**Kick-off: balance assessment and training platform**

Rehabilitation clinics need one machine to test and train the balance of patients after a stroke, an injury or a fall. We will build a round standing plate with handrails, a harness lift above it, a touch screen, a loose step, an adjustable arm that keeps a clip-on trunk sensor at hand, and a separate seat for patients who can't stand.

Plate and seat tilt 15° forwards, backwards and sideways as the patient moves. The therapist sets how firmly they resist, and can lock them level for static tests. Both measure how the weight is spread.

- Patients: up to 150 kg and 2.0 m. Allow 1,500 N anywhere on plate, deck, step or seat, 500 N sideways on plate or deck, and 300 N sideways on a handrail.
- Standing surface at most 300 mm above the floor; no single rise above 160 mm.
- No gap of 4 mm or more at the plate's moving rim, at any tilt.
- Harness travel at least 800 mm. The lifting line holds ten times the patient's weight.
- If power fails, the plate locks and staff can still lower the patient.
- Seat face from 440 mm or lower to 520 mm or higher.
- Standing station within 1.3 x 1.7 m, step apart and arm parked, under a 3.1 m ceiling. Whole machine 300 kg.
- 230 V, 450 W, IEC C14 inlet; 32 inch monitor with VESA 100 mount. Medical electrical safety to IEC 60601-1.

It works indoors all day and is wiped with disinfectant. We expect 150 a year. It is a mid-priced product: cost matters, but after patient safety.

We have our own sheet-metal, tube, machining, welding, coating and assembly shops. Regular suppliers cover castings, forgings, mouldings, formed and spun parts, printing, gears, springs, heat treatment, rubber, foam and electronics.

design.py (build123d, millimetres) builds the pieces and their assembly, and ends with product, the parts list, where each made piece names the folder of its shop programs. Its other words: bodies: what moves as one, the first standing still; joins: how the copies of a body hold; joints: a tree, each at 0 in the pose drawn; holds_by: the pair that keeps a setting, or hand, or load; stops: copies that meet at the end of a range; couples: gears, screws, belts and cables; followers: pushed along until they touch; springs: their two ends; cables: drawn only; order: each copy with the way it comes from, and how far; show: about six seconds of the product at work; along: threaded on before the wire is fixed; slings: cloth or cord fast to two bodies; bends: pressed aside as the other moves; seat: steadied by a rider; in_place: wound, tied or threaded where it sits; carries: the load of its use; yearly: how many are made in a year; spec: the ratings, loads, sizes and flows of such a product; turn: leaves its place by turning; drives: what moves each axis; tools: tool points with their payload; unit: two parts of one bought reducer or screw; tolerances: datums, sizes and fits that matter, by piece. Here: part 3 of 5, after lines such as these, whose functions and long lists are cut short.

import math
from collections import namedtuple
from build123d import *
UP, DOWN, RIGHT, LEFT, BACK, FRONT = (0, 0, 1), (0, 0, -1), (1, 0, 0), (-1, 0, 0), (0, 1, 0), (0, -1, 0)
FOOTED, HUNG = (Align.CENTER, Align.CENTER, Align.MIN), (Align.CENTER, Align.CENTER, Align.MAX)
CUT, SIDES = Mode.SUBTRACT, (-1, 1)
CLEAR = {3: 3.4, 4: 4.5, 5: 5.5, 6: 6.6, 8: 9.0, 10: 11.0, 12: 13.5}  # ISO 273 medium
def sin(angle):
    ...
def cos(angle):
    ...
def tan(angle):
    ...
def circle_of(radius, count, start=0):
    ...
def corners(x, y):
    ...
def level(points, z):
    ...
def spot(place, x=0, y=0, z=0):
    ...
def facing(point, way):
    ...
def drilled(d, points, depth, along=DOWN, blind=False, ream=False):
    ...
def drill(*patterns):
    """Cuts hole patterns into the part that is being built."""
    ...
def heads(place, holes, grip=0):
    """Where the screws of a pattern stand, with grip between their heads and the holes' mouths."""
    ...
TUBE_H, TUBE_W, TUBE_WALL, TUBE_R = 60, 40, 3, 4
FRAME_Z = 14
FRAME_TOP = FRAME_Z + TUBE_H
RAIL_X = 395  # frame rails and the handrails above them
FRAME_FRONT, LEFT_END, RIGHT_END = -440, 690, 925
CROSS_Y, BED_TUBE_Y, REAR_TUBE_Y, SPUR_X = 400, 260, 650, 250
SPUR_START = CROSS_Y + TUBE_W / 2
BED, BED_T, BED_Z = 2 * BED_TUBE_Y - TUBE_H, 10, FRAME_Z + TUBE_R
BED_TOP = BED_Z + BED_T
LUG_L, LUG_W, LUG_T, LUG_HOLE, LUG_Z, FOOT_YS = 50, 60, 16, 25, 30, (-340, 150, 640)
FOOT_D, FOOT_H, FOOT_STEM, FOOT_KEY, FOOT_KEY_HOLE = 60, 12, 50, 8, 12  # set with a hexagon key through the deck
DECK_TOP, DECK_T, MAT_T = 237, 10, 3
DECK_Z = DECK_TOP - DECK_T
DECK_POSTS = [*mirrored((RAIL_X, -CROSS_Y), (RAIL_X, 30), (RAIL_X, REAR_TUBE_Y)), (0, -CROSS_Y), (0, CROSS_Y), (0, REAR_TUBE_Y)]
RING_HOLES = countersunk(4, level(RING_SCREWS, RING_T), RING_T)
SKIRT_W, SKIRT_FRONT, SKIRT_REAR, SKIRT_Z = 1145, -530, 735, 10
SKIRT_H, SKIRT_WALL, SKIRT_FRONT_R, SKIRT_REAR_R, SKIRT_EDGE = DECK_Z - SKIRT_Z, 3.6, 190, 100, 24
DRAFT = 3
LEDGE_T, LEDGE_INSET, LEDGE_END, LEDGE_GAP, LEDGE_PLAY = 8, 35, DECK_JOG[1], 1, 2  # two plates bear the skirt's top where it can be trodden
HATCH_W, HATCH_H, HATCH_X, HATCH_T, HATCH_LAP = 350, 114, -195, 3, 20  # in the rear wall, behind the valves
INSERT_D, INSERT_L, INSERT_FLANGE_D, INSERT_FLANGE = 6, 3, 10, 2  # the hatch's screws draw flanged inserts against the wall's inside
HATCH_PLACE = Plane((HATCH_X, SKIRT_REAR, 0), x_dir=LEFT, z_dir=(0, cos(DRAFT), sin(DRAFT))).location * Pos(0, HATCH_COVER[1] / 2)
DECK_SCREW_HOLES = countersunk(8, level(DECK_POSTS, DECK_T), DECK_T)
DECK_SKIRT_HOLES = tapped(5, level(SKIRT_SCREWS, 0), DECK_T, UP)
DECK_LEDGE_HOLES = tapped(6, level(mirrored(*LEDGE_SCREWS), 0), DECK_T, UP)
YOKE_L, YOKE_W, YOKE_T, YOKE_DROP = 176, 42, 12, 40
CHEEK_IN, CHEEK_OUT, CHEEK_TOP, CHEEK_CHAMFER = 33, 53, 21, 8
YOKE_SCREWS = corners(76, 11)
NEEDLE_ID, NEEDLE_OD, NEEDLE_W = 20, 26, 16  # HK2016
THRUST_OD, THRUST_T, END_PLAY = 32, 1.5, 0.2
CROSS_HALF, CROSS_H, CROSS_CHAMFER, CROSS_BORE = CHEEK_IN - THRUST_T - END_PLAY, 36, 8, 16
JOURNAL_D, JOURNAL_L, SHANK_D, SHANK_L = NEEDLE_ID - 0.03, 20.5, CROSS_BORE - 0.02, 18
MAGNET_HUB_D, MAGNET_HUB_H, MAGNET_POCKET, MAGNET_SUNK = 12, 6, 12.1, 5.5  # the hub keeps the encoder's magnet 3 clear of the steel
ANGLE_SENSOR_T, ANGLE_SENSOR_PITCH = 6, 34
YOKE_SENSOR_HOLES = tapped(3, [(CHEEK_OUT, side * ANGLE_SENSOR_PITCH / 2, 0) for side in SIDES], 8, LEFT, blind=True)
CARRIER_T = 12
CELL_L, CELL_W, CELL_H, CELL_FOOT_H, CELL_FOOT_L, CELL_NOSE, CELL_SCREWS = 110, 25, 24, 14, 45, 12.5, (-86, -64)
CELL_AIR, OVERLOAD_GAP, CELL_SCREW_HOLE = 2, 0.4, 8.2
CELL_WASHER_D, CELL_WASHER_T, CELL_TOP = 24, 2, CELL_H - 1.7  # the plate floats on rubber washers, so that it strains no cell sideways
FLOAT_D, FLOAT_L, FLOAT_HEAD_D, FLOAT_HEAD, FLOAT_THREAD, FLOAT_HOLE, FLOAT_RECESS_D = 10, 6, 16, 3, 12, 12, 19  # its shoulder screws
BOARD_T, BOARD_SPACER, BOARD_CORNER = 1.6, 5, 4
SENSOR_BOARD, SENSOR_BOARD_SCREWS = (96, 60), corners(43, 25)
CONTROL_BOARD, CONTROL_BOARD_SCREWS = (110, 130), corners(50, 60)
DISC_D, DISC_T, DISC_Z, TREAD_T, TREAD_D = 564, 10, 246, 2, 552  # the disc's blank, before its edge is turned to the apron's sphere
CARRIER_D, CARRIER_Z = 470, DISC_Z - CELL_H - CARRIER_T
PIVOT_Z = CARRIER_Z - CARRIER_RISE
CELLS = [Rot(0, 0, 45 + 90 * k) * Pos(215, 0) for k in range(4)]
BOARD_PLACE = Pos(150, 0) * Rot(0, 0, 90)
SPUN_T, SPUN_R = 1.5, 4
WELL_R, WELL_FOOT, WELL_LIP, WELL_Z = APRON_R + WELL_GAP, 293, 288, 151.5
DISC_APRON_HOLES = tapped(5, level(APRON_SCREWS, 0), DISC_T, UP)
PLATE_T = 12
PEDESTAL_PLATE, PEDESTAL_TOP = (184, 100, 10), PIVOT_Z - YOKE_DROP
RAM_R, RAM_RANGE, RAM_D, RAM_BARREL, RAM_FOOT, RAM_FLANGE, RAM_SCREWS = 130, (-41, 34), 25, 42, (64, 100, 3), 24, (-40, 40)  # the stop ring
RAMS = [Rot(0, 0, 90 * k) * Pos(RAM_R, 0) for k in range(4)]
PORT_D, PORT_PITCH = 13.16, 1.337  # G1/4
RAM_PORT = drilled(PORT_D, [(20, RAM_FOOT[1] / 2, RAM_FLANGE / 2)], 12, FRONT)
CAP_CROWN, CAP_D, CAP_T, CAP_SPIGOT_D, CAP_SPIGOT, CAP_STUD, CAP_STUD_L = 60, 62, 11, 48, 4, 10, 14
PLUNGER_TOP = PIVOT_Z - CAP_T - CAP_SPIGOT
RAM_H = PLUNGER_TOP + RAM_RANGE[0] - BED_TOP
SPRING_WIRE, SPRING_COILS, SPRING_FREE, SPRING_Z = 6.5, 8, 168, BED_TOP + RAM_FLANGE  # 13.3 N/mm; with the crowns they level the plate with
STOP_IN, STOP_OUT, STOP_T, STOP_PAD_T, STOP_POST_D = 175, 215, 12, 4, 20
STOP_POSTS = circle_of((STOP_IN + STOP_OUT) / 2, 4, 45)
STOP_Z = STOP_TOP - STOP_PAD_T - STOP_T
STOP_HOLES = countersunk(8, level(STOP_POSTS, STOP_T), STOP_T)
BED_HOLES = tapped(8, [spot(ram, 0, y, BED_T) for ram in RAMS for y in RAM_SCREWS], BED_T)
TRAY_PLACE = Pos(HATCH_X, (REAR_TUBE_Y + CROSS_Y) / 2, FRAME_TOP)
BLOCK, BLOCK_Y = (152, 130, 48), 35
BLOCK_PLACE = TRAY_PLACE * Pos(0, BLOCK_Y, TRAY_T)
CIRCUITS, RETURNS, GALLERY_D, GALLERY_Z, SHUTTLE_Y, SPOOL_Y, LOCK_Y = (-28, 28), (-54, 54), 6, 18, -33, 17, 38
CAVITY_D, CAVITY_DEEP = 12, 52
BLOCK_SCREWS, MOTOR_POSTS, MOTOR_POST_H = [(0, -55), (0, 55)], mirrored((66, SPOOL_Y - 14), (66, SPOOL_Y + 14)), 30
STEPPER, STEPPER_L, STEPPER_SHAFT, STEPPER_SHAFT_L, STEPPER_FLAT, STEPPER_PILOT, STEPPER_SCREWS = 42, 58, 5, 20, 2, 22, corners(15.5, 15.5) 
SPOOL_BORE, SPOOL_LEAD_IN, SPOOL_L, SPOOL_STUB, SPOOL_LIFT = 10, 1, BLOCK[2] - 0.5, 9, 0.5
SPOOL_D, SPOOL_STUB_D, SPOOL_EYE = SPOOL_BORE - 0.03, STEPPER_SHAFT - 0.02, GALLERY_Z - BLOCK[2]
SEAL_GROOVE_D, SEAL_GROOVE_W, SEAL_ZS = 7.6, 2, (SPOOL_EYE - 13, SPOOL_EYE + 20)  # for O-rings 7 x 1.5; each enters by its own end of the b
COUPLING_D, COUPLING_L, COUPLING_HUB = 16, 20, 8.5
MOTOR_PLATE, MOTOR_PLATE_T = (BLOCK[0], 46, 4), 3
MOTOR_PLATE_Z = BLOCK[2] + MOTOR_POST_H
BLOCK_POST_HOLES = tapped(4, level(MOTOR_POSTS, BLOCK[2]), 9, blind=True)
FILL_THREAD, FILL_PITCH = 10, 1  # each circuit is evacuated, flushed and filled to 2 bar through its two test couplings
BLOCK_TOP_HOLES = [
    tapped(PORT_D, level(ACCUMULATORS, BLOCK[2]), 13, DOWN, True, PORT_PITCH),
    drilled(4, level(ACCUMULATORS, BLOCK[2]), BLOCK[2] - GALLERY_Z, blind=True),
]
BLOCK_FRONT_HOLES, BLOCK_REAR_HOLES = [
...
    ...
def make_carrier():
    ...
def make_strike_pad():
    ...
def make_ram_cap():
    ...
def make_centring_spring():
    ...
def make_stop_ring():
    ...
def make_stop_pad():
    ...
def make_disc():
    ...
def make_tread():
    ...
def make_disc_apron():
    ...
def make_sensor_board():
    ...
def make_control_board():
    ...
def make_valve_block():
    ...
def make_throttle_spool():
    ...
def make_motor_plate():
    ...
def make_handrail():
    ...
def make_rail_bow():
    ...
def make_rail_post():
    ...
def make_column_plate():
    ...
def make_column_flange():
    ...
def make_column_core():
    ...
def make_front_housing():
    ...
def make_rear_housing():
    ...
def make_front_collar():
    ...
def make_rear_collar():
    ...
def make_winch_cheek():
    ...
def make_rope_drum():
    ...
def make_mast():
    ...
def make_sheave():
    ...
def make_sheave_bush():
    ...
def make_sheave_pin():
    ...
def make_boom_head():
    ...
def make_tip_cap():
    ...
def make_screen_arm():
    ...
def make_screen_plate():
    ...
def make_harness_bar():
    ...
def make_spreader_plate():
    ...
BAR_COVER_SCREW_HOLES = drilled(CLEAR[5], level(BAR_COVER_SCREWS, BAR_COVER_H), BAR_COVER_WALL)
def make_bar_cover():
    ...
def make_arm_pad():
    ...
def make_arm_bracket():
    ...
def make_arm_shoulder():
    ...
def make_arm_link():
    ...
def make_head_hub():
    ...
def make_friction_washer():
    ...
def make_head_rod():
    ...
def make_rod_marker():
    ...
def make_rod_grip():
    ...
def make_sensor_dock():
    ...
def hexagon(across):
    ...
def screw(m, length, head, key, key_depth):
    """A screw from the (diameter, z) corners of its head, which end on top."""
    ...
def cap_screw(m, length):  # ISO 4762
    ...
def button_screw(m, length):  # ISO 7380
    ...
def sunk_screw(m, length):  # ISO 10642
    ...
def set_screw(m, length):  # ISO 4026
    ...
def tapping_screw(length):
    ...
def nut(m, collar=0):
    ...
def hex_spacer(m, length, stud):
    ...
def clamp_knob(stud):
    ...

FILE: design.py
def make_rod_knob():
    return turned((0, -ROD_KNOB_STUD), (6, -ROD_KNOB_STUD), (6, 0), (16, 0), (16, 10), (ROD_KNOB_D, 14), (ROD_KNOB_D, ROD_KNOB_L - 3), (ROD_KNOB_D - 6, ROD_KNOB_L), (0, ROD_KNOB_L))


def make_float_screw():
    return screw(8, FLOAT_L + FLOAT_THREAD, [(8, -FLOAT_L), (FLOAT_D, -FLOAT_L), (FLOAT_D, 0), (FLOAT_HEAD_D, 0), (FLOAT_HEAD_D, FLOAT_HEAD)], 5, 4)


def rail_collar_seat(d):
    """Where the head of a clamp collar's screw bears."""
    return Vector((d + RAIL_COLLAR_WALL) / 2, 6, RAIL_COLLAR_H / 2)


def rail_collar_thread(d):
    return drilled(6, [tuple(rail_collar_seat(d) - Vector(0, 6 + RAIL_COLLAR_SLIT / 2))], 11, FRONT)


def rail_collar(d):
    seat = tuple(rail_collar_seat(d))
    with BuildPart() as part:
        extrude(ring_section(d + 2 * RAIL_COLLAR_WALL, d), RAIL_COLLAR_H)
        Box(d, RAIL_COLLAR_SLIT, RAIL_COLLAR_H, align=(Align.MIN, Align.CENTER, Align.MIN), mode=CUT)
        drill(drilled(10.4, [seat], d, BACK), drilled(CLEAR[6], [seat], 6, FRONT), drilled(6, [seat], d, FRONT))
    return part.part


def make_step_foot():
    d, h = STEP_FOOT
    return turned((0, 0), (d, 0), (d, h / 2), (STEP_LEG_D, h), (10, h), (10, h + 16), (0, h + 16))


INSERT_HOLE = drilled(4, [(0, 0, INSERT_L)], INSERT_L + INSERT_FLANGE)


def make_hatch_insert():
    with BuildPart() as part:
        Cylinder(INSERT_FLANGE_D / 2, INSERT_FLANGE, align=HUNG)
        Cylinder(INSERT_D / 2, INSERT_L, align=FOOTED)
        drill(INSERT_HOLE)
    return part.part


def make_e_clip():  # DIN 6799 12
    with BuildPart() as part:
        extrude(ring_section(23, PIN_GROOVE_D), 1.3)
        Box(12, 10.4, 1.3, align=(Align.MIN, Align.CENTER, Align.MIN), mode=CUT)
    return part.part


def make_levelling_foot():
    top = FOOT_H + FOOT_STEM
    with BuildPart() as part:
        add(turned((0, 0), (FOOT_D, 0), (FOOT_D, FOOT_H / 2), (26, FOOT_H), (16, FOOT_H), (16, top), (0, top)))
        extrude(Plane.XY.offset(top) * hexagon(FOOT_KEY), FOOT_KEY, dir=DOWN, mode=CUT)
    return part.part


def rubber_foot(d, h):
    return turned((0, 0), (d, 0), (0.84 * d, -h), (0, -h))


RIBS = 0.6  # what a plug is larger than its tube's bore


def tube_plug(d, wall, hole=0):
    return turned((hole, -14), (d - 2 * wall + RIBS, -14), (d - 2 * wall + RIBS, 0), (d, 0), (d - 1, 3), (d - 10, 5), (hole, 5))


def make_back_post_plug():
    bore = BACK_POST - 2 * BACK_POST_WALL
    with BuildPart() as part:
        extrude(oblong(BACK_POST, BACK_POST, 2 * BACK_POST_WALL), 4)
        extrude(oblong(bore + RIBS, bore + RIBS, BACK_POST_WALL), 14, dir=DOWN)
    return part.part


def make_key():
    with BuildPart() as part:
        with BuildSketch(Plane.YZ.offset(WINCH_SHAFT / 2 - KEY_SUNK)):
            SlotOverall(KEY_L, KEY_W, rotation=90)
        extrude(amount=KEY_W)
    return part.part



RAM_FLOOR, RAM_GLAND, RAM_PISTON = 6, 14, 30


def make_ram_barrel():
    with BuildPart() as part:
        extrude(oblong(*RAM_FOOT), RAM_FLANGE)
        Cylinder(RAM_BARREL / 2, RAM_H, align=FOOTED)
        with Locations((0, 0, RAM_FLOOR)):
            Cylinder(RAM_PISTON / 2 + 0.03, RAM_H - RAM_GLAND - RAM_FLOOR, align=FOOTED, mode=CUT)
            Cylinder(RAM_D / 2 + 0.03, RAM_H, align=FOOTED, mode=CUT)
        x, y, z = Vector(RAM_PORT.points[0]) + Vector(FRONT) * (RAM_PORT.depth - 2)
        drill(drilled(CLEAR[8], [(0, y, RAM_FLANGE) for y in RAM_SCREWS], RAM_FLANGE), RAM_PORT, drilled(4, [(x, y, z)], y, (-x, -y, 0)))
    return part.part


PLUNGER_HOLE = drilled(CAP_STUD, [(0, 0, PLUNGER_TOP - BED_TOP)], CAP_STUD_L + 3)


def make_ram_plunger():
    low, high, top = RAM_FLOOR - RAM_RANGE[0], RAM_H - RAM_GLAND - RAM_RANGE[1], PLUNGER_TOP - BED_TOP
    with BuildPart() as part:
        add(turned((0, low), (RAM_PISTON, low), (RAM_PISTON, high), (RAM_D, high), (RAM_D, top), (0, top)))
        drill(PLUNGER_HOLE)
    return part.part


CELL_HOLE = drilled(8, [(0, 0, CELL_TOP)], 18)


def make_load_cell():
    with BuildPart() as part:
        with Locations((CELL_NOSE - CELL_L, 0)):
            Box(CELL_FOOT_L, CELL_W, CELL_FOOT_H, align=(Align.MIN, Align.CENTER, Align.MIN))
            with Locations((0, 0, CELL_AIR)):
                Box(CELL_L, CELL_W, CELL_FOOT_H - CELL_AIR, align=(Align.MIN, Align.CENTER, Align.MIN))
        with Locations((CELL_NOSE, 0, CELL_AIR)):
            Box(CELL_L - CELL_FOOT_L - 5, CELL_W, CELL_TOP - CELL_AIR, align=(Align.MAX, Align.CENTER, Align.MIN))
        with Locations((-28, 0, CELL_H / 2)):
            Cylinder(6, CELL_W, rotation=(90, 0, 0), mode=CUT)
        drill(CELL_HOLE, drilled(CELL_SCREW_HOLE, [(x, 0, CELL_FOOT_H) for x in CELL_SCREWS], CELL_FOOT_H))
    return part.part


def make_angle_sensor():
    ears = drilled(CLEAR[3], [(side * ANGLE_SENSOR_PITCH / 2, 0, ANGLE_SENSOR_T) for side in SIDES], ANGLE_SENSOR_T)
    return prism(oblong(YOKE_W, 24, 8), ANGLE_SENSOR_T, ears, drilled(14, [(0, 0, 0)], 1, UP))


def eared_box(size, screws, m):
    with BuildPart() as part:
        extrude(oblong(*size[:2], 4), size[2])
        extrude(oblong(2 * screws[1][0] + 3 * m, 4 * m, m), 3)
        drill(drilled(CLEAR[m], level(screws, 3), 3))
    return part.part


STEPPER_HOLES = drilled(3, level(STEPPER_SCREWS, 0), 4.5, UP)


def make_stepper():
    with BuildPart() as part:
        with BuildSketch() as plan:
            Rectangle(STEPPER, STEPPER)
            chamfer(plan.vertices(), 4)
        extrude(amount=STEPPER_L)
        Cylinder(STEPPER_PILOT / 2, 2, align=HUNG)
        drill(STEPPER_HOLES, drilled(STEPPER_SHAFT + 0.06, [(0, 0, -2)], 32, UP))
    return part.part


def make_stepper_shaft():
    with BuildPart() as part:
        with Locations((0, 0, -STEPPER_SHAFT_L)):
            Cylinder(STEPPER_SHAFT / 2, STEPPER_SHAFT_L + 29.9, align=FOOTED)
        with Locations((0, -STEPPER_FLAT, -STEPPER_SHAFT_L)):
            Box(STEPPER_SHAFT, 1, 15, align=(Align.CENTER, Align.MAX, Align.MIN), mode=CUT)
    return part.part


COUPLING_HOLES = drilled(4, [(0, -COUPLING_D / 2, z) for z in (4, COUPLING_L - 4)], (COUPLING_D - STEPPER_SHAFT) / 2 + 1, BACK)


def make_spool_coupling():
    with BuildPart() as part:
        Cylinder(COUPLING_D / 2, COUPLING_L, align=FOOTED)
        drill(COUPLING_HOLES, *[drilled(STEPPER_SHAFT + 0.02, [(0, 0, z)], COUPLING_HUB, way) for z, way in ((0, UP), (COUPLING_L, DOWN))])
    return part.part


def cartridge(lands, *head):
    """A screw-in valve: its stem seals in the cavity between these pairs of depths, and is waisted at the ports."""
    stem = [corner for deep, shallow in lands for corner in ((7, -deep), (CAVITY_D - 0.04, -deep), (CAVITY_D - 0.04, -shallow), (7, -shallow))]
    with BuildPart() as part:
        add(turned((0, -lands[0][0]), *stem[1:], (7, -17), (14.2, -17), (14.2, -11), (16, -11), (16, 0), *head))
        extrude(hexagon(22), 7)
    return part.part


def make_lock_valve():
    return cartridge([(44, 26)], (16, 8), (34, 8), (34, 52), (16, 52), (16, 60), (0, 60))


def make_shuttle_valve():
    return cartridge([(44, 38), (32, 26)], (0, 0))


def make_accumulator():
    with BuildPart() as part:
        add(turned((0, -10), (PORT_D, -10), (PORT_D, 0), (18, 0), (18, 12), (42, 18), (50, 28), (50, 52), (42, 62), (14, 68), (14, 76), (0, 76)))
        extrude(hexagon(19), 10)
    return part.part


def make_hose_fitting():
    with BuildPart() as part:
        add(turned((4, -10), (PORT_D, -10), (PORT_D, 0), (12, 0), (12, 24), (4, 24)))
        extrude(ring_section(19, 4), 1.5)
        extrude(hexagon(17) - ring_section(4, 0), 7)
    return part.part


def make_fill_coupling():
    with BuildPart() as part:
        add(turned((0, -8), (FILL_THREAD, -8), (FILL_THREAD, 0), (14, 0), (14, 12), (19, 12), (19, 34), (16, 37), (0, 37)))
        extrude(hexagon(17), 8)
    return part.part


def unit_case(unit):
    ears = [max(side, 2 * (abs(reach) + EAR_RIM)) for side, reach in zip(unit.size, unit.screws[-1])]
    with BuildPart() as part:
        extrude(oblong(*unit.size[:2], 3), unit.size[2])
        extrude(oblong(*ears, 3), EAR_T)
        drill(drilled(CLEAR[4], level(unit.screws, EAR_T), EAR_T))
    return part.part


def make_slack_switch():
    with BuildPart() as part:
        add(unit_case(SLACK_SWITCH))
        drill(drilled(6.05, [(*SLACK_PIVOT, SLACK_SWITCH.size[2])], 9))
    return part.part


def make_slack_lever():
    top = SLACK_SWITCH.size[2]
    with BuildPart() as part:
        with BuildSketch(Plane.XY.offset(top + 1)):
            SlotCenterPoint((Vector(SLACK_PIVOT) + Vector(SLACK_LEVER)) / 2, SLACK_LEVER, 8)
        extrude(amount=3)
        with Locations((*SLACK_PIVOT, top + 1)):
            Cylinder(3, 9.9, align=HUNG)
        with Locations((*SLACK_LEVER, top + 4)):
            Cylinder(SLACK_ROLLER / 2, 14, align=FOOTED)
    return part.part


STOP_BUTTON_DEPTH, LOWERING_DEPTH, HANDSET_T = 46, 70, 26


def make_stop_button():  # 22 mm pilot device
    with BuildPart() as part:
        add(turned((0, -18), (22, -18), (22, 0), (29, 0), (29, 12), (20, 12), (20, 18), (40, 18), (40, 24), (28, 30), (0, 31)))
        Cylinder(10, STOP_BUTTON_DEPTH, align=HUNG)
    return part.part


def make_lowering_switch():  # 22 mm pilot device
    with BuildPart() as part:
        add(turned((0, -18), (22, -18), (22, 0), (29, 0), (29, 12), (0, 12)))
        extrude(oblong(8, 26, 3), 26)
        Cylinder(10, LOWERING_DEPTH, align=HUNG)
    return part.part


def make_handset():
    with BuildPart() as part:
        extrude(oblong(*HANDSET), HANDSET_T)
        fillet(part.edges().group_by(Axis.Z)[-1], 5)
        with Locations((0, 55, HANDSET_T)):
            Cylinder(14, 12, align=FOOTED)  # its stop button
        with Locations((0, -20, HANDSET_T)), GridLocations(22, 28, 2, 2):
            Cylinder(8, 1.5, align=FOOTED)  # up and down for harness and seat
    return part.part


def make_seat_plug():
    return turned((0, -11), (12, -11), (12, 3.2), (18, 3.2), (18, 30), (11, 46), (0, 46))


def make_lead_gland():  # M16 x 1.5
    with BuildPart() as part:
        add(turned((8, -8), (16, -8), (16, 0), (15.2, 0), (15.2, 5.5), (21.2, 5.5), (21.2, 19), (20.1, 20.1), (15.2, 25), (8, 25)))
        extrude(hexagon(19) - ring_section(8, 0), 3.5)
    return part.part


def make_gland_nut():
    return prism(hexagon(22) - ring_section(16, 0), 5)


def panel_part(flange, body, depth, pitch, mouth):
    with BuildPart() as part:
        extrude(flange, 3)
        extrude(body, depth, dir=DOWN)
        extrude(Plane.XY.offset(3) * mouth, 14, dir=DOWN, mode=CUT)
        drill(drilled(CLEAR[3], [(0, side * pitch / 2, 3) for side in SIDES], 3))
    return part.part


def make_mains_inlet():  # IEC C14
    return panel_part(oblong(32, INLET_PITCH + 8, 4), oblong(INLET_CUTOUT[0] - 0.6, INLET_CUTOUT[1] - 0.6, 2), 40, INLET_PITCH, Pos(0, -10) * oblong(24, 16, 3))


def make_seat_socket():
    return panel_part(oblong(24, SEAT_SOCKET_PITCH + 8, 4), ring_section(SEAT_SOCKET_HOLE - 0.5, 0), 24, SEAT_SOCKET_PITCH, ring_section(12, 0))


GEARBOX_Z = WINCH_INSIDE + WINCH_T
MOTOR_AT, MOTOR_TOP = (-22, GEARBOX_Z + GEARBOX_L / 2), 300


def make_winch_gearmotor():
    with BuildPart() as part:
        extrude(Plane.XY.offset(GEARBOX_Z) * oblong(GEARBOX, GEARBOX, 10), GEARBOX_L)
        with Locations((0, 0, GEARBOX_Z)):
            Cylinder(WINCH_HOLE / 2 - 0.1, 3, align=HUNG)
        with Locations(facing((MOTOR_AT[0], GEARBOX / 2 - 5, MOTOR_AT[1]), BACK)):
            Cylinder(26, 40, align=FOOTED)
            with Locations((0, 0, 30)):
                Cylinder(38, MOTOR_TOP - GEARBOX / 2 - 75, align=FOOTED)
            Cylinder(28, MOTOR_TOP - GEARBOX / 2 + 5, align=FOOTED)
        drill(drilled(CLEAR[8], level(GEARBOX_SCREWS, GEARBOX_Z), GEARBOX_L, UP), drilled(WINCH_SHAFT + 0.06, [(0, 0, GEARBOX_Z - 3)], GEARBOX_L - 4, UP))
    return part.part


SLIP_HUB_HOLE = drilled(6, [(SLIP_BOSS_D / 2, 0, (DRUM_WEB / 2 + SLIP_FLANGE + SLIP_HALF) / 2 - 1)], SLIP_BOSS_D / 2 - KEYWAY_TO, LEFT)
SLIP_NUT_HOLE = drilled(SLIP_THREAD, [(0, 0, -DRUM_WEB / 2)], SLIP_NUT)


def make_slip_hub():
    web, pilot = DRUM_WEB / 2, DRUM_BORE - 0.06
    with BuildPart() as part:
        add(turned(
            (WINCH_SHAFT, -SLIP_HALF), (SLIP_THREAD, -SLIP_HALF), (SLIP_THREAD, 0.5 - web), (pilot, 0.5 - web), (pilot, web), (SLIP_D, web),
            (SLIP_D, web + SLIP_FLANGE), (SLIP_BOSS_D, web + SLIP_FLANGE), (SLIP_BOSS_D, SLIP_HALF), (WINCH_SHAFT, SLIP_HALF),
        ))
        Box(KEYWAY_TO, KEY_W, 2 * SLIP_HALF, align=(Align.MIN, Align.CENTER, Align.CENTER), mode=CUT)
        drill(SLIP_HUB_HOLE)
    return part.part


def make_slip_hub_nut():
    with BuildPart() as part:
        with Locations((0, 0, -DRUM_WEB / 2)):
            Cylinder(SLIP_D / 2, SLIP_NUT, align=HUNG)
        drill(SLIP_NUT_HOLE, drilled(5, level(circle_of(27, 2), -DRUM_WEB / 2 - SLIP_NUT), 6, UP))  # for a face spanner
    return part.part


def make_winch_shaft():
    with BuildPart() as part:
        with Locations((0, 0, -GEARBOX_Z - 22)):
            Cylinder(WINCH_SHAFT / 2 - 0.01, 2 * GEARBOX_Z + GEARBOX_L + 14.9, align=FOOTED)
        add(make_key(), mode=CUT)
    return part.part


def make_outboard_bearing():
    with BuildPart() as part:
        with BuildSketch():
            SlotOverall(90, 22, rotation=90)
        extrude(amount=OUTBOARD_T)
        Cylinder(27.5, 15, align=FOOTED)
        drill(drilled(10, level(OUTBOARD_SCREWS, 0), OUTBOARD_T, UP), drilled(28.06, [(0, 0, 0)], 15, UP))
    return part.part


def make_screen():
    with BuildPart() as part:
        extrude(oblong(*SCREEN_BACK[:2], 30), SCREEN_BACK[2], taper=-25)
        extrude(Plane.XY.offset(SCREEN_BACK[2]) * oblong(*SCREEN, 6), SCREEN_T)
        extrude(Plane.XY.offset(SCREEN_BACK[2] + SCREEN_T) * glass_plan(1.2), 3, dir=DOWN, mode=CUT)
        with Locations((*USB_AT, SCREEN_BACK[2])):
            Box(*USB_PLUG, USB_DEPTH + 1, align=FOOTED, mode=CUT)
        drill(SCREEN_HOLES)
    return part.part


def make_radio_receiver():
    with BuildPart() as part:
        extrude(oblong(15, 7, 2), 8, dir=DOWN)
        Box(USB_PLUG[0], USB_PLUG[1] + 0.04, USB_DEPTH, align=FOOTED)
    return part.part


SCREEN_HOLES = drilled(4, level(VESA, 0), 10, UP)


def glass_plan(room=0):
    return oblong(*[side - 2 * (SCREEN_BEZEL - room) for side in SCREEN], 1 + room)


def make_rope_swivel():
    return turned((0, -SWIVEL_STUD), (12, -SWIVEL_STUD), (12, 0), (SWIVEL_D, 0), (SWIVEL_D, 50), (22, 56), (13, 60), (11, SWIVEL_H), (0, SWIVEL_H))


def make_sling():
    eye = CLIP_WIRE / 2 + 1
    with BuildPart() as part:
        with BuildSketch(Plane.XZ):
            Polygon((-SLING_W / 2, 10), (-SLING_W / 2, 25 - SLING_DROP), (-6, 6 - SLING_DROP), (6, 6 - SLING_DROP), (SLING_W / 2, 25 - SLING_DROP), (SLING_W / 2, 10), align=None)
            Circle(CLEAR[6] / 2, mode=CUT)
        extrude(amount=SLING_T / 2, both=True)
        with Locations(Pos(0, 0, eye - CLIP_WIRE / 2 - SLING_DROP) * Rot(0, 90, 0)):
            Cylinder(eye + 2.5, 12)
            Cylinder(eye, SLING_W, mode=CUT)
    return part.part


def make_karabiner():
    heel, nose = Vector(CLIP_PATH[3][0], 0, CLIP_PATH[3][1]), Vector(CLIP_PATH[0][0], 0, CLIP_PATH[0][1])
    with BuildPart() as part:
        with BuildLine(Plane.XZ) as line:
            FilletPolyline(*CLIP_PATH, radius=CLIP_BEND, close=True)
        route = line.wire()
        sweep(Plane(route @ 0, z_dir=route % 0) * ring_section(CLIP_WIRE, 0), route)
        with Locations(facing((heel + nose) / 2, heel - nose)):
            Cylinder(CLIP_WIRE / 2 + 2.5, 24, align=FOOTED)  # the gate's locking sleeve
    return part.part


def make_trunk_sensor():
    t, width, length = TRUNK_SENSOR
    with BuildPart() as part:
        with BuildSketch(Plane.YZ.offset(-t)):
            RectangleRounded(width, length, 4)
        extrude(amount=t - TRUNK_CLIP)
    return part.part


def make_trunk_clip():
    _, width, length = TRUNK_SENSOR
    with BuildPart() as part:
        Box(TRUNK_CLIP, width - 4, length - 10, align=(Align.MAX, Align.CENTER, Align.CENTER))
        with Locations((-0.8, 0, -8)):
            Box(TRUNK_CLIP, width, length - 10, align=(Align.MAX, Align.CENTER, Align.CENTER), mode=CUT)
    return part.part


def make_rail_grip():
    with BuildPart() as part:
        add(bent(ring_section(GRIP_D, RAIL_D), GRIP_PATH, RAIL_BEND))
        with Locations((POST_Y - LEG_Y - POST_D / 2 - 1, 0, RAIL_H - 4)):
            Box(2 * POST_D, GRIP_D, GRIP_D, align=(Align.MIN, Align.CENTER, Align.MAX), mode=CUT)  # trimmed round the post
    return part.part


LIFT_FLOOR, LIFT_LIP, LIFT_RIB, LIFT_STAGE = 10, 18, 4, LIFT_STROKE / 2
LIFT_HS = (LIFT_TOP - FLOOR_TOP, LIFT_TOP + 4 - FLOOR_TOP, RING_PLATE_Z - FLOOR_TOP)
LIFT_HEAD_HOLES = drilled(8, level(LIFT_TOP_SCREWS, LIFT_HS[2]), LIFT_HEAD[1] - 1)


def lift_bore(k):
    """The room in tube k of the lifting column for the next one and its guide."""
    d, lip = LIFT_DS[k + 1] + 0.06, LIFT_HS[k] - LIFT_LIP
    return turned((0, LIFT_FLOOR), (d + LIFT_RIB, LIFT_FLOOR), (d + LIFT_RIB, lip), (d, lip), (d, LIFT_HS[k]), (0, LIFT_HS[k]))


def lift_stage(k):
    """The outside of tube k, with the guide at its foot."""
    d, guide = LIFT_DS[k], LIFT_HS[k - 1] - LIFT_LIP - LIFT_STAGE
    return turned((0, LIFT_FLOOR), (d + LIFT_RIB, LIFT_FLOOR), (d + LIFT_RIB, guide), (d, guide), (d, LIFT_HS[k]), (0, LIFT_HS[k]))


def make_lift_column():
    with BuildPart() as part:
        extrude(oblong(130, 130, 14), LIFT_FLANGE)
        Cylinder(42, 56, align=FOOTED)
        Cylinder(LIFT_DS[0] / 2, LIFT_HS[0], align=FOOTED)
        with Locations(facing((0, 32, 36), BACK)):
            Cylinder(20, 118, align=FOOTED)
        add(lift_bore(0), mode=CUT)
        Cylinder(LIFT_WAY, LIFT_FLOOR, align=FOOTED, mode=CUT)
        Box(LIFT_WAY + 3, 65, 8, align=(Align.CENTER, Align.MIN, Align.MIN), mode=CUT)
        drill(drilled(CLEAR[8], level(LIFT_SCREWS, LIFT_FLANGE), LIFT_FLANGE))
    return part.part


def make_lift_middle_tube():
    with BuildPart() as part:
        add(lift_stage(1))
        add(lift_bore(1), mode=CUT)
    return part.part


def make_lift_tube():
    with BuildPart() as part:
        add(lift_stage(2))
        with Locations((0, 0, LIFT_HS[2])):
            Cylinder(LIFT_HEAD[0] / 2, LIFT_HEAD[1], align=HUNG)
            Cylinder(LIFT_WAY, LIFT_HS[2], align=HUNG, mode=CUT)
            Box(LIFT_WAY + 3, LIFT_HEAD[0], 8, align=(Align.CENTER, Align.MAX, Align.MAX), mode=CUT)  # where the leads come out
        drill(LIFT_HEAD_HOLES)
    return part.part


def make_air_bellows():
    flank = (BELLOWS_H - 2 * BELLOWS_END) / 6  # its round folds are drawn as cones
    folds = [(BELLOWS_D if k % 2 else BELLOWS_END_D, BELLOWS_END + k * flank) for k in range(7)]
    return turned((0, -10), (8, -10), (8, 0), (BELLOWS_END_D, 0), *folds, (BELLOWS_END_D, BELLOWS_H), (0, BELLOWS_H))


def make_air_manifold():
    return prism(oblong(*MANIFOLD[:2], 3), MANIFOLD[2], drilled(CLEAR[3], level(MANIFOLD_SCREWS, MANIFOLD[2]), MANIFOLD[2]), RELIEF_HOLES)


def make_relief_valve():
    with BuildPart() as part:
        add(turned((0, -5), (5, -5), (5, 0), (6, 0), (6, 8), (0, 8)))
        extrude(hexagon(7), 3)
    return part.part


LOCK_THREAD_L, LOCK_BODY_L = LOCK_ARM_X + LOCK_ARM[0] / 2 - LOCK_NOSE, 18


def make_lock_body():
    with BuildPart() as part:
        Cylinder(8, LOCK_THREAD_L, align=HUNG)
        Cylinder(8, LOCK_BODY_L, align=FOOTED)
        extrude(hexagon(19), 5)
        Hole(LOCK_PIN_D / 2 + 0.01)
    return part.part


def make_lock_pin():
    d, tip, knob = LOCK_PIN_D - 0.02, -LOCK_THREAD_L - LOCK_STROKE, LOCK_BODY_L
    return turned((0, tip), (d - 2, tip), (d, tip + 1), (d, knob), (16, knob), (16, knob + 8), (30, knob + 13), (30, knob + 18), (22, knob + 21), (0, knob + 21))


def make_buffer():
    return turned((0, -8), (6, -8), (6, 0), (BUFFER_D, 0), (BUFFER_D, BUFFER_H), (0, BUFFER_H))


HANDLE_HOLES = drilled(8, [(side * HANDLE_PITCH / 2, 0, 0) for side in SIDES], 15, UP)


def make_carrying_handle():
    half = HANDLE_PITCH / 2
    with BuildPart() as part:
        add(bent(ring_section(HANDLE_D, 0), [(-half, 0), (-half, HANDLE_H), (half, HANDLE_H), (half, 0)], HANDLE_D))
        drill(HANDLE_HOLES)
    return part.part


# ======== Where things stand

FRAME_MID = FRAME_Z + TUBE_H / 2

HERE, FLIP = Location(), Rot(180, 0, 0)
PIVOTS = [Pos(0, 0, PIVOT_Z), SEAT * Pos(0, 0, SEAT_PIVOT_Z)]
YOKES = [pivot * turn for pivot in PIVOTS for turn in (HERE, Rot(0, 0, 90) * FLIP)]
JOURNALS = [yoke * Rot(0, side * 90, 0) * Rot(0, 0, 90) for yoke in YOKES for side in (1, -1)]
CARRIERS = [Pos(0, 0, CARRIER_Z), SEAT * Pos(0, 0, SEAT_CARRIER_Z)]
ON_CARRIER = Pos(0, 0, CARRIER_T)
ALL_CELLS = [place * cell * ON_CARRIER for place, cells in zip(CARRIERS, (CELLS, SEAT_CELLS)) for cell in cells]
BOARDS = [CARRIERS[0] * BOARD_PLACE * ON_CARRIER, CARRIERS[1] * SEAT_BOARD_PLACE * ON_CARRIER, COLUMN * on_web(CONTROL_X, CONTROL_Z)]
BOARD_FEET = [place * Pos(x, y) for place, screws in zip(BOARDS, (SENSOR_BOARD_SCREWS, SENSOR_BOARD_SCREWS, CONTROL_BOARD_SCREWS)) for x, y in screws]
LUGS = [Pos(side * (RAIL_X + TUBE_W / 2), y) * Rot(0, 0, 90 - 90 * side) for y in FOOT_YS for side in SIDES]
SOCKETS = [Pos(side * RAIL_X, y, FRAME_TOP) * Rot(0, 0, 90 - 90 * side) for y in (LEG_Y, POST_Y) for side in SIDES]
RAIL_COLLARS = [socket * Pos(0, 0, SOCKET_H - RAIL_COLLAR_H) * Rot(0, 0, 90) for socket in SOCKETS]
SOCKET_DS = [size[0] for size in (LEG_SOCKET, POST_SOCKET) for side in SIDES]
SKIRT_PLACE, LEDGE_Z = Pos(0, 0, SKIRT_Z), DECK_Z - SKIRT_WALL - LEDGE_T
HANDRAILS = [Pos(side * RAIL_X, LEG_Y, FRAME_TOP) * Rot(0, 0, 90) for side in SIDES]
STEPPERS = [BLOCK_PLACE * Pos(x, SPOOL_Y, MOTOR_PLATE_Z + MOTOR_PLATE_T) for x in CIRCUITS]
SPOOLS = [BLOCK_PLACE * Pos(x, SPOOL_Y, BLOCK[2]) for x in CIRCUITS]
COUPLINGS = [spool * Pos(0, 0, SPOOL_LIFT) for spool in SPOOLS]
FITTINGS = heads(BLOCK_PLACE, BLOCK_FRONT_HOLES[0]) + [head for ram in RAMS for head in heads(ram * Pos(0, 0, BED_TOP), RAM_PORT)]
CAVITIES = [heads(BLOCK_PLACE, holes[0]) for holes in BLOCK_SIDE_HOLES]
SHEAVES = [MAST * Pos(x, 0, z) * Rot(90, 0, 0) for x, z in (KNEE_PIN, TIP_PIN)]
HOUSING_STUDS = [COLUMN * facing((HOUSING_STUD_X, end * HOUSING_D / 2, BOND_Z), (0, -end, 0)) for end in SIDES]
HARNESS = Pos(0, 0, HARNESS_Z)
SHEAVE_BEARINGS = [sheave * turn * Pos(0, 0, SHEAVE_W / 2 - BEARING_W) for sheave in SHEAVES for turn in (HERE, FLIP)]
HANDSET_PLACE = COLUMN * Plane((HOUSING_W / 2, HANDSET_Y, HANDSET_Z), x_dir=BACK, z_dir=RIGHT).location
CLIPS = [HARNESS * Pos(x, y, CLIP_SCREW_Z) for x, y in corners(CLIP_X, BAR_HALF + SLING_T / 2)]
BAR_COVER_PLACE = HARNESS * Pos(0, 0, BAR_COVER_WALL - BAR_COVER_H)
WASHERS = [BRACKET_PLACE * Rot(0, 0, 90), SHOULDER_PLACE * Pos(0, 0, -FRICTION_T), HUB_PLACE * Pos(0, 0, HUB_T)]
KNOB_SEATS = [BRACKET_PLACE * Pos(0, 0, -BRACKET_H) * FLIP, LINK_PLACE * FLIP, LINK_PLACE * Pos(LINK_L, 0, LINK_T)]
STOP_PINS = heads(SHOULDER_PLACE, SHOULDER_FOOT_HOLES[1]) + heads(SHOULDER_PLACE, SHOULDER_FACE_HOLES[1]) + heads(HUB_PLACE, HUB_FACE_HOLES[1])
MARKERS = [ROD_PLACE * Pos(0, 0, along) for along in MARKER_AT]
ROD_GRIP_PLACE = ROD_PLACE * Pos(0, 0, ROD_FRONT - KNOB_L)
DOCK_PLACE = Plane(spot(ROD_PLACE, z=-ROD_REAR), x_dir=FRONT, z_dir=UP).location
TRUNK_PLACE = DOCK_PLACE * Pos(DOCK_POCKET.position)
SEAT_FLOOR, ON_FLOOR = SEAT * Pos(0, 0, FLOOR_Z), SEAT * Pos(0, 0, FLOOR_TOP)
SHROUD_PLACE = ON_FLOOR * Pos(0, 0, SHROUD_GAP)
GLAND_PLACE = SHROUD_PLACE * facing((GLAND_X, SHROUD_REAR - (GLAND_Z - SHROUD_GAP) * tan(DRAFT), GLAND_Z - SHROUD_GAP), (0, cos(DRAFT), sin(DRAFT)))
BACK_POST_PLACE = SEAT * Pos(0, BACK_POST_Y, BACK_POST_Z)
RING_PLATE_PLACE, SEAT_PLACE = SEAT * Pos(0, 0, RING_PLATE_Z), SEAT * Pos(0, 0, SEAT_Z)
ON_RING_PLATE = SEAT * Pos(0, 0, RING_PLATE_TOP)
CATCHES = [ON_RING_PLATE * lock * Pos(CATCH_X, 0) for lock in LOCKS]
LOCK_PLACES = [PIVOTS[1] * lock * facing((LOCK_ARM_X + LOCK_ARM[0] / 2, 0, -LOCK_DROP), RIGHT) for lock in LOCKS]
STEP_RAILS = [STEP_PLACE * Pos(0, 0, STEP_RAIL_Z) * Rot(0, 0, turn) * Plane((STEP_RAIL_HORN - along, across, 0), x_dir=BACK, z_dir=RIGHT).location
              for start, (along, across) in ((0, STEP_HALVES), (90, STEP_HALVES[::-1])) for turn in (start, start + 180)]
DECK_PLACE, DISC_PLACE, STEP_PLATE_PLACE = Pos(0, 0, DECK_Z), Pos(0, 0, DISC_Z), STEP_PLACE * Pos(0, 0, STEP_TOP - STEP_T)


def lengthwise(x, y):
    return Plane((x, y, FRAME_MID), x_dir=LEFT, z_dir=BACK).location


def crosswise(y, z=FRAME_MID, narrow=BACK, start=-RAIL_X):
    return Plane((start + TUBE_W / 2, y, z), x_dir=narrow, z_dir=RIGHT).location


def on_side(z, out=0):
    return COLUMN * Plane((CORE_HALF + out, PORT_Y, z), x_dir=BACK, z_dir=RIGHT).location


def placed(piece, places):
    return [place * piece for place in places]


def raised(places, z):
    return [place * Pos(0, 0, z) for place in places]


if __name__ == "__main__":
    cross_tube, column_plate, column_flange, panel_screw = make_cross_tube(), make_column_plate(), make_column_flange(), cap_screw(3, 8)
    cover_screw = button_screw(5, 10)
    assembly = Compound(children=[
        lengthwise(RAIL_X, FRAME_FRONT) * make_right_rail(),  # Right rail-1
        lengthwise(-RAIL_X, FRAME_FRONT) * make_left_rail(),  # Left rail-1
        *[crosswise(side * CROSS_Y) * cross_tube for side in SIDES],  # Cross tube
        *[crosswise(side * BED_TUBE_Y, FRAME_Z + TUBE_W / 2, UP) * cross_tube for side in SIDES],  # Cross tube
        lengthwise(SPUR_X, SPUR_START) * make_spur(),  # Spur-1
        crosswise(REAR_TUBE_Y) * make_rear_tube(),  # Rear tube-1
        crosswise(REAR_TUBE_Y, start=SPUR_X) * make_tie_tube(),  # Tie tube-1
        Pos(0, 0, BED_Z) * make_bed_plate(),  # Bed plate-1
        Pos(0, 0, BED_TOP) * make_pedestal(),  # Pedestal-1
        Pos(0, 0, PEDESTAL_TOP - PLATE_T) * make_pedestal_plate(),  # Pedestal plate-1
        TRAY_PLACE * make_valve_tray(),  # Valve tray-1
        *placed(make_foot_lug(), raised(LUGS, LUG_Z)),  # Foot lug
        *placed(make_deck_post(), [Pos(x, y, FRAME_TOP) for x, y in DECK_POSTS]),  # Deck post
        *placed(make_stop_post(), [Pos(x, y, BED_TOP) for x, y in STOP_POSTS]),  # Stop post
        *placed(make_leg_socket(), SOCKETS[:2]),  # Leg socket
        *placed(make_post_socket(), SOCKETS[2:]),  # Post socket
        *placed(make_levelling_foot(), [lug * Pos(LUG_HOLE, 0) for lug in LUGS]),  # Levelling foot

        *placed(make_yoke(), YOKES),  # Yoke
        *placed(make_cross_block(), PIVOTS),  # Cross block
        *placed(make_journal(), raised(JOURNALS, CROSS_HALF)),  # Journal
        *placed(set_screw(6, 10), [head for pivot in PIVOTS for holes in CROSS_SCREW_HOLES for head in heads(pivot, holes)]),  # Journal set screw
        *placed(prism(ring_section(NEEDLE_OD, NEEDLE_ID), NEEDLE_W), raised(JOURNALS, (CHEEK_IN + CHEEK_OUT - NEEDLE_W) / 2)),  # Needle bearing
        *placed(prism(ring_section(THRUST_OD, NEEDLE_ID + 0.2), THRUST_T), raised(JOURNALS, CROSS_HALF)),  # Thrust washer
        *placed(cap_screw(8, 25), [yoke * Pos(x, y, YOKE_T - YOKE_DROP) if k % 2 == 0 else yoke * Pos(x, y, -YOKE_DROP) * FLIP for k, yoke in enumerate(YOKES) for x, y in YOKE_SCREWS]),  # Yoke screw
        *placed(prism(ring_section(MAGNET_HUB_D, 0), MAGNET_HUB_H), raised(JOURNALS[:4:2], CROSS_HALF + JOURNAL_L - MAGNET_SUNK)),  # Angle magnet
        *placed(make_angle_sensor(), raised(JOURNALS[:4:2], CHEEK_OUT)),  # Angle sensor
        *placed(cap_screw(3, 12), [head for yoke in YOKES[:2] for head in heads(yoke, YOKE_SENSOR_HOLES, ANGLE_SENSOR_T)]),  # Angle sensor screw

        *placed(make_ram_barrel(), raised(RAMS, BED_TOP)),  # Ram barrel
        *placed(make_ram_plunger(), raised(RAMS, BED_TOP)),  # Ram plunger
        *placed(cap_screw(8, 35), heads(Pos(0, 0, BED_Z), BED_HOLES, RAM_FLANGE)),  # Ram screw
        *placed(make_centring_spring(), raised(RAMS, SPRING_Z)),  # Centring spring
        *placed(make_ram_cap(), raised(RAMS, PIVOT_Z)),  # Ram cap
        Pos(0, 0, STOP_Z) * make_stop_ring(),  # Stop ring-1
        *placed(sunk_screw(8, 25), heads(Pos(0, 0, STOP_Z), STOP_HOLES)),  # Stop ring screw
        Pos(0, 0, STOP_Z + STOP_T) * make_stop_pad(),  # Stop pad-1
        CARRIERS[0] * make_carrier(),  # Carrier-1
        *placed(make_strike_pad(), raised(RAMS, CARRIER_Z)),  # Strike pad
        *placed(make_load_cell(), ALL_CELLS),  # Load cell
        *placed(cap_screw(8, 25), [cell * Pos(x, 0, CELL_FOOT_H) for cell in ALL_CELLS for x in CELL_SCREWS]),  # Cell screw
        *placed(set_screw(8, 12), [cell * Pos(0, 0, CELL_AIR - OVERLOAD_GAP - 12) * FLIP for cell in ALL_CELLS]),  # Overload screw
        *placed(prism(ring_section(CELL_WASHER_D, FLOAT_D + 0.2), CELL_WASHER_T), raised(ALL_CELLS, CELL_TOP)),  # Cell washer
        *placed(prism(ring_section(6, 3.2), BOARD_SPACER), BOARD_FEET),  # Board spacer
        *placed(make_sensor_board(), raised(BOARDS[:2], BOARD_SPACER)),  # Sensor board
        *placed(make_control_board(), raised(BOARDS[2:], BOARD_SPACER)),  # Control board
        *placed(cap_screw(3, 12), raised(BOARD_FEET, BOARD_SPACER + BOARD_T)),  # Board screw
        DISC_PLACE * make_disc(),  # Disc-1
        *placed(make_float_screw(), raised(ALL_CELLS, CELL_TOP + FLOAT_L)),  # Disc screw
        DISC_PLACE * FLIP * Pos(0, 0, SPUN_T) * make_disc_apron(),  # Disc apron-1
        *placed(cover_screw, heads(DISC_PLACE, DISC_APRON_HOLES, SPUN_T)),  # Apron screw
        DISC_PLACE * Pos(0, 0, DISC_T) * make_tread(),  # Tread-1

        BLOCK_PLACE * make_valve_block(),  # Valve block-1
        *placed(cap_screw(6, 55), heads(TRAY_PLACE, TRAY_HOLES, BLOCK[2])),  # Valve block screw
        *placed(make_hose_fitting(), FITTINGS),  # Hose fitting
        *placed(make_fill_coupling(), heads(BLOCK_PLACE, BLOCK_REAR_HOLES[0])),  # Fill coupling
        *placed(make_shuttle_valve(), [side[0] for side in CAVITIES]),  # Shuttle valve
        *placed(make_lock_valve(), [side[1] for side in CAVITIES]),  # Lock valve
        *placed(make_accumulator(), heads(BLOCK_PLACE, BLOCK_TOP_HOLES[0])),  # Accumulator
        *placed(hex_spacer(4, MOTOR_POST_H, 6), heads(BLOCK_PLACE, BLOCK_POST_HOLES)),  # Motor spacer
        BLOCK_PLACE * Pos(0, 0, MOTOR_PLATE_Z) * make_motor_plate(),  # Motor plate-1
        *placed(cap_screw(4, 10), heads(BLOCK_PLACE, BLOCK_POST_HOLES, MOTOR_POST_H + MOTOR_PLATE_T)),  # Motor plate screw
        *placed(make_stepper(), STEPPERS),  # Stepper
        *placed(make_stepper_shaft(), STEPPERS),  # Stepper shaft
        *placed(cap_screw(3, 6), [head for stepper in STEPPERS for head in heads(stepper, STEPPER_HOLES, MOTOR_PLATE_T)]),  # Stepper screw
        *placed(make_throttle_spool(), SPOOLS),  # Throttle spool
        *placed(make_spool_coupling(), COUPLINGS),  # Spool coupling
        *placed(set_screw(4, 6), [place * facing((0, -reach - 6, z), FRONT) for place in COUPLINGS for (_, _, z), reach in zip(COUPLING_HOLES.points, (SPOOL_STUB_D / 2, STEPPER_FLAT))]),  # Spool set screw
        *placed(Torus(4.25, 0.75), [spool * Pos(0, 0, z) for spool in SPOOLS for z in SEAL_ZS]),  # Spool seal

        DECK_PLACE * make_deck(),  # Deck-1
        *placed(sunk_screw(8, 25), heads(DECK_PLACE, DECK_SCREW_HOLES)),  # Deck screw
        SKIRT_PLACE * make_base_skirt(),  # Base skirt-1
        *placed(make_ledge_plate(), [Pos(0, 0, LEDGE_Z), Pos(0, 0, LEDGE_Z + LEDGE_T) * Rot(0, 180, 0)]),  # Ledge plate
        *placed(button_screw(6, 20), heads(DECK_PLACE, DECK_LEDGE_HOLES, SKIRT_WALL + LEDGE_T)),  # Ledge screw
        SKIRT_PLACE * HATCH_PLACE * make_hatch_cover(),  # Hatch cover-1
        *placed(make_hatch_insert(), heads(SKIRT_PLACE, SKIRT_HATCH_HOLES, -SKIRT_WALL)),  # Hatch insert
        *placed(button_screw(4, 10), heads(SKIRT_PLACE, SKIRT_HATCH_HOLES, HATCH_T)),  # Hatch screw
        *placed(cover_screw, heads(DECK_PLACE, DECK_SKIRT_HOLES, SKIRT_WALL)),  # Skirt screw
        Pos(0, 0, WELL_Z) * make_well(),  # Well-1
        Pos(0, 0, DECK_TOP + SPUN_T) * make_surround_ring(),  # Surround ring-1
        *placed(sunk_screw(4, 12), heads(Pos(0, 0, DECK_TOP + SPUN_T), RING_HOLES)),  # Ring screw
        Pos(0, 0, DECK_TOP) * make_deck_mat(),  # Deck mat-1

        *placed(make_handrail(), HANDRAILS),  # Handrail
        *placed(make_rail_grip(), HANDRAILS),  # Rail grip
        Pos(0, RAIL_END_Y, RAIL_Z) * make_rail_bow(),  # Rail bow-1
        *placed(make_rail_post(), SOCKETS[2:]),  # Rail post
        *placed(rail_collar(LEG_SOCKET[0]), RAIL_COLLARS[:2]),  # Leg collar
        *placed(rail_collar(POST_SOCKET[0]), RAIL_COLLARS[2:]),  # Post collar
        *placed(cap_screw(6, 16), [place * facing(rail_collar_seat(d), BACK) for place, d in zip(RAIL_COLLARS, SOCKET_DS)]),  # Rail collar screw

        *[COLUMN * Pos(0, 0, z) * column_plate for z in (FRAME_TOP, CORE_TOP)],  # Column plate
        *[COLUMN * Pos(0, 0, z + FLANGE_T) * column_flange for z in (FRAME_TOP, CORE_TOP)],  # Column flange
        *placed(cap_screw(12, 30), [head for z in (FRAME_TOP, CORE_TOP) for head in heads(COLUMN * Pos(0, 0, z), COLUMN_PLATE_HOLES, FLANGE_T)]),  # Column screw
        COLUMN * Pos(0, 0, CORE_Z) * tube_plug(ROPE_WINDOW + 8, 4, ROPE_WINDOW - 8),  # Foot grommet-1
        COLUMN * make_column_core(),  # Column core-1
        COLUMN * make_front_housing(),  # Front housing-1
        COLUMN * make_rear_housing(),  # Rear housing-1
        *placed(button_screw(4, 6), [head for holes in CORE_SIDE_HOLES for head in heads(COLUMN, holes, HOUSING_W / 2 - CORE_HALF)]),  # Housing screw
        COLUMN * Pos(0, 0, HOUSING_TOP) * make_front_collar(),  # Front collar-1
        COLUMN * Pos(0, 0, HOUSING_TOP) * make_rear_collar(),  # Rear collar-1
        *placed(hex_spacer(5, COLLAR_SPACER_H, 7), heads(COLUMN * Pos(0, 0, CORE_TOP + FLANGE_T), COLUMN_FLANGE_HOLES[0])),  # Collar spacer
        *placed(cover_screw, heads(COLUMN * Pos(0, 0, CORE_TOP + FLANGE_T), COLUMN_FLANGE_HOLES[0], COLLAR_SPACER_H + COLLAR_WALL)),  # Collar screw

        COLUMN * on_web(*SUPPLY[:2]) * unit_case(SUPPLY),  # Power supply-1
        COLUMN * on_web(*FUSES[:2]) * unit_case(FUSES),  # Fuse block-1
        COLUMN * on_web(*COMPUTER[:2]) * unit_case(COMPUTER),  # Computer-1
        COLUMN * on_web(*DRIVE[:2]) * unit_case(DRIVE),  # Motor drive-1
        COLUMN * on_web(*CONTACTOR[:2]) * unit_case(CONTACTOR),  # Contactor-1
        COLUMN * on_web(*BATTERY[:2]) * unit_case(BATTERY),  # Battery module-1
        COLUMN * on_web(*SLACK_SWITCH[:2]) * make_slack_switch(),  # Slack rope switch-1
        COLUMN * on_web(*SLACK_SWITCH[:2]) * make_slack_lever(),  # Slack rope lever-1
        *placed(cap_screw(4, 8), heads(COLUMN, CORE_UNIT_HOLES, EAR_T)),  # Unit screw
        *placed(cap_screw(5, 16), heads(COLUMN, CORE_EARTH_HOLES)),  # Earth stud
        *placed(turned((0, 0), (STUD_D, 0), (STUD_D, STUD_L - 0.6), (STUD_D - 1.2, STUD_L), (0, STUD_L)), HOUSING_STUDS),  # Housing stud
        *placed(nut(5), [COLUMN * on_web(EARTH_X, EARTH_Z), COLUMN * on_web(BOND_X, BOND_Z), *raised(HOUSING_STUDS, HOUSING_T)]),  # Earth nut
        on_side(STOP_BUTTON_Z) * make_stop_button(),  # Stop button-1
        on_side(LOWERING_Z) * make_lowering_switch(),  # Lowering switch-1
        *placed(prism(ring_section(30, 22), 8), [on_side(z, -CORE_T) * FLIP for z in BUTTON_ZS]),  # Stop button nut
        on_side(INLET_Z) * make_mains_inlet(),  # Mains inlet-1
        on_side(SEAT_SOCKET_Z) * make_seat_socket(),  # Seat socket-1
        on_side(SEAT_SOCKET_Z) * make_seat_plug(),  # Seat plug-1
        on_side(HANDSET_SOCKET_Z) * make_seat_socket(),  # Handset socket-1
        on_side(HANDSET_SOCKET_Z) * make_seat_plug(),  # Handset plug-1
        HANDSET_PLACE * make_handset(),  # Handset-1
        *placed(panel_screw, heads(COLUMN, CORE_PORT_HOLES, 3)),  # Panel screw

        *placed(make_winch_cheek(), WINCH_CHEEKS),  # Winch cheek
        *placed(cap_screw(8, 12), heads(COLUMN, CORE_WINCH_HOLES)),  # Winch screw

        WINCH * make_winch_gearmotor(),  # Winch gearmotor-1
        WINCH * make_winch_shaft(),  # Winch shaft-1
        WINCH * make_key(),  # Drum key-1
        *placed(cap_screw(8, 80), [WINCH_CHEEKS[0] * Pos(x, y, WINCH_T + GEARBOX_L) for x, y in GEARBOX_SCREWS]),  # Gearmotor screw
        WINCH * make_rope_drum(),  # Rope drum-1
        WINCH * make_slip_hub(),  # Slip hub-1
        WINCH * make_slip_hub_nut(),  # Slip hub nut-1
        WINCH * facing((WINCH_SHAFT / 2 - KEY_SUNK + KEY_W + 8, 0, SLIP_HUB_HOLE.points[0][2]), RIGHT) * set_screw(6, 8),  # Drum set screw-1
        WINCH * facing(DRUM_HOLES[1].points[0], RIGHT) * set_screw(6, 8),  # Rope clamp screw-1
        WINCH_CHEEKS[1] * Pos(0, 0, WINCH_T) * make_outboard_bearing(),  # Outboard bearing housing-1
        WINCH_CHEEKS[1] * Pos(0, 0, WINCH_T + 1) * prism(ring_section(28, WINCH_SHAFT), 19),  # Outboard bearing ring-1
        *placed(cap_screw(8, 16), [WINCH_CHEEKS[1] * Pos(x, y, WINCH_T + OUTBOARD_T) for x, y in OUTBOARD_SCREWS]),  # Outboard screw

        MAST * make_mast(),  # Mast-1
        *placed(make_sheave(), SHEAVES),  # Sheave
        *placed(prism(ring_section(BEARING_OD, BEARING_RING + 0.02), BEARING_W), SHEAVE_BEARINGS),  # Sheave bearing outer ring
        *placed(prism(ring_section(BEARING_RING, BEARING_ID), BEARING_W), SHEAVE_BEARINGS),  # Sheave bearing inner ring
        *placed(make_sheave_bush(), [sheave * turn * Pos(0, 0, BUSH_SPAN / 2) for sheave in SHEAVES for turn in (HERE, FLIP)]),  # Sheave bush
        *placed(make_sheave_pin(), raised(SHEAVES, BUSH_SPAN / 2 + BUSH_FLANGE)),  # Sheave pin
        *placed(make_e_clip(), raised(SHEAVES, BUSH_SPAN / 2 + BUSH_FLANGE - PIN_GRIP - PIN_GROOVE_W)),  # Sheave clip
        MAST * TIP * make_boom_head(),  # Boom head-1
        *placed(tapping_screw(13), [head for holes in MAST_HEAD_HOLES for head in heads(MAST, holes)]),  # Boom head screw
        MAST * TIP * TIP_CAP_PLACE * make_tip_cap(),  # Tip cap-1
        COLUMN * Pos(SCREEN_ARM_X, 0, MAST_Z) * make_screen_arm(),  # Screen arm-1
        *placed(tube_plug(SCREEN_ARM_D, SCREEN_ARM_WALL, 14), [Pos(0, COLUMN_Y, SCREEN_Z + SCREEN_PLATE / 2), COLUMN * Pos(SCREEN_ARM_X, 0, CORE_TOP) * FLIP]),  # Screen arm grommet
        SCREEN_PLACE * make_screen_plate(),  # Screen plate-1
        SCREEN_PLACE * Pos(0, 0, SCREEN_PLATE_T) * make_screen(),  # Screen-1
        SCREEN_PLACE * Pos(0, 0, SCREEN_PLATE_T + SCREEN_BACK[2] + SCREEN_T - 3) * prism(glass_plan(), 2),  # Screen glass-1
        SCREEN_PLACE * Pos(*USB_AT, SCREEN_PLATE_T + SCREEN_BACK[2]) * make_radio_receiver(),  # Radio receiver-1
        *placed(cap_screw(4, 10), heads(SCREEN_PLACE, SCREEN_HOLES)),  # Screen screw

        HARNESS * make_harness_bar(),  # Harness bar-1
        HARNESS * make_rope_swivel(),  # Rope swivel-1
        HARNESS * Pos(0, 0, -BAR_T - SPREADER_T) * make_spreader_plate(),  # Spreader plate-1
        HARNESS * Pos(0, 0, -BAR_T - SPREADER_T) * FLIP * nut(12, 3.6),  # Swivel nut-1
        *placed(make_sling(), CLIPS),  # Sling
        *placed(make_karabiner(), raised(CLIPS, -SLING_DROP)),  # Karabiner
        *placed(button_screw(6, 20), [head for holes in BAR_CLIP_HOLES for head in heads(HARNESS, holes, SLING_T)]),  # Sling screw
        *placed(nut(6, 1.8), [head * FLIP for holes in BAR_CLIP_HOLES for head in heads(HARNESS, holes, -BAR_T)]),  # Sling nut
        BAR_COVER_PLACE * make_bar_cover(),  # Bar cover-1
        *placed(button_screw(5, 8), heads(BAR_COVER_PLACE, BAR_COVER_SCREW_HOLES)),  # Bar cover screw

        BRACKET_PLACE * make_arm_bracket(),  # Arm bracket-1
        Plane((ARM_X, COLUMN_Y - CORE_Y, BRACKET_TOP - BRACKET_H / 2), x_dir=RIGHT, z_dir=FRONT).location * make_arm_pad(),  # Arm pad-1
        *placed(cap_screw(6, 25), heads(COLUMN, CORE_ARM_HOLES)),  # Arm bracket screw
        SHOULDER_PLACE * make_arm_shoulder(),  # Arm shoulder-1
        LINK_PLACE * make_arm_link(),  # Arm link-1
        HUB_PLACE * make_head_hub(),  # Head hub-1
        *placed(make_friction_washer(), WASHERS),  # Friction washer
        *placed(prism(ring_section(STOP_PIN_D + 0.012, 0), STOP_PIN_L), raised(STOP_PINS, -STOP_PIN_SUNK)),  # Stop pin
        *placed(prism(ring_section(KNOB_BEARING_D, PIVOT_HOLE), KNOB_RACE_T), KNOB_SEATS),  # Knob bearing race
        *placed(prism(ring_section(KNOB_BEARING_D, 8.05), KNOB_BEARING_T - KNOB_RACE_T), raised(KNOB_SEATS, KNOB_RACE_T)),  # Knob bearing
        KNOB_SEATS[0] * Pos(0, 0, KNOB_BEARING_T) * clamp_knob(SWING_STUD),  # Swing knob-1
        *placed(clamp_knob(CLAMP_STUD), raised(KNOB_SEATS[1:], KNOB_BEARING_T)),  # Clamp knob
        ROD_PLACE * Pos(0, 0, -ROD_REAR) * make_head_rod(),  # Head rod-1
        *placed(make_rod_marker(), MARKERS),  # Rod marker
        ROD_GRIP_PLACE * make_rod_grip(),  # Rod grip-1
        HUB_PLACE * Pos(0, ROD_RISE, (HUB_T + ROD_D) / 2 + ROD_KNOB_STUD) * make_rod_knob(),  # Rod knob-1
        *placed(set_screw(5, 6), [place * facing((ROD_D / 2 + 6, 0, length / 2), RIGHT) for place, length in zip([*MARKERS, ROD_GRIP_PLACE], (MARKER_L, MARKER_L, KNOB_L))]),  # Rod set screw
        DOCK_PLACE * make_sensor_dock(),  # Sensor dock-1
        ROD_PLACE * facing((ROD_D / 2 + 9.5, 0, DOCK_NOSE / 2 - ROD_REAR), RIGHT) * tapping_screw(9.5),  # Dock screw-1
        DOCK_PLACE * DOCK_POCKET * prism(ring_section(MAGNET_D, 0), MAGNET_H),  # Dock magnet-1
        TRUNK_PLACE * make_trunk_sensor(),  # Trunk sensor-1
        TRUNK_PLACE * make_trunk_clip(),  # Trunk sensor clip-1
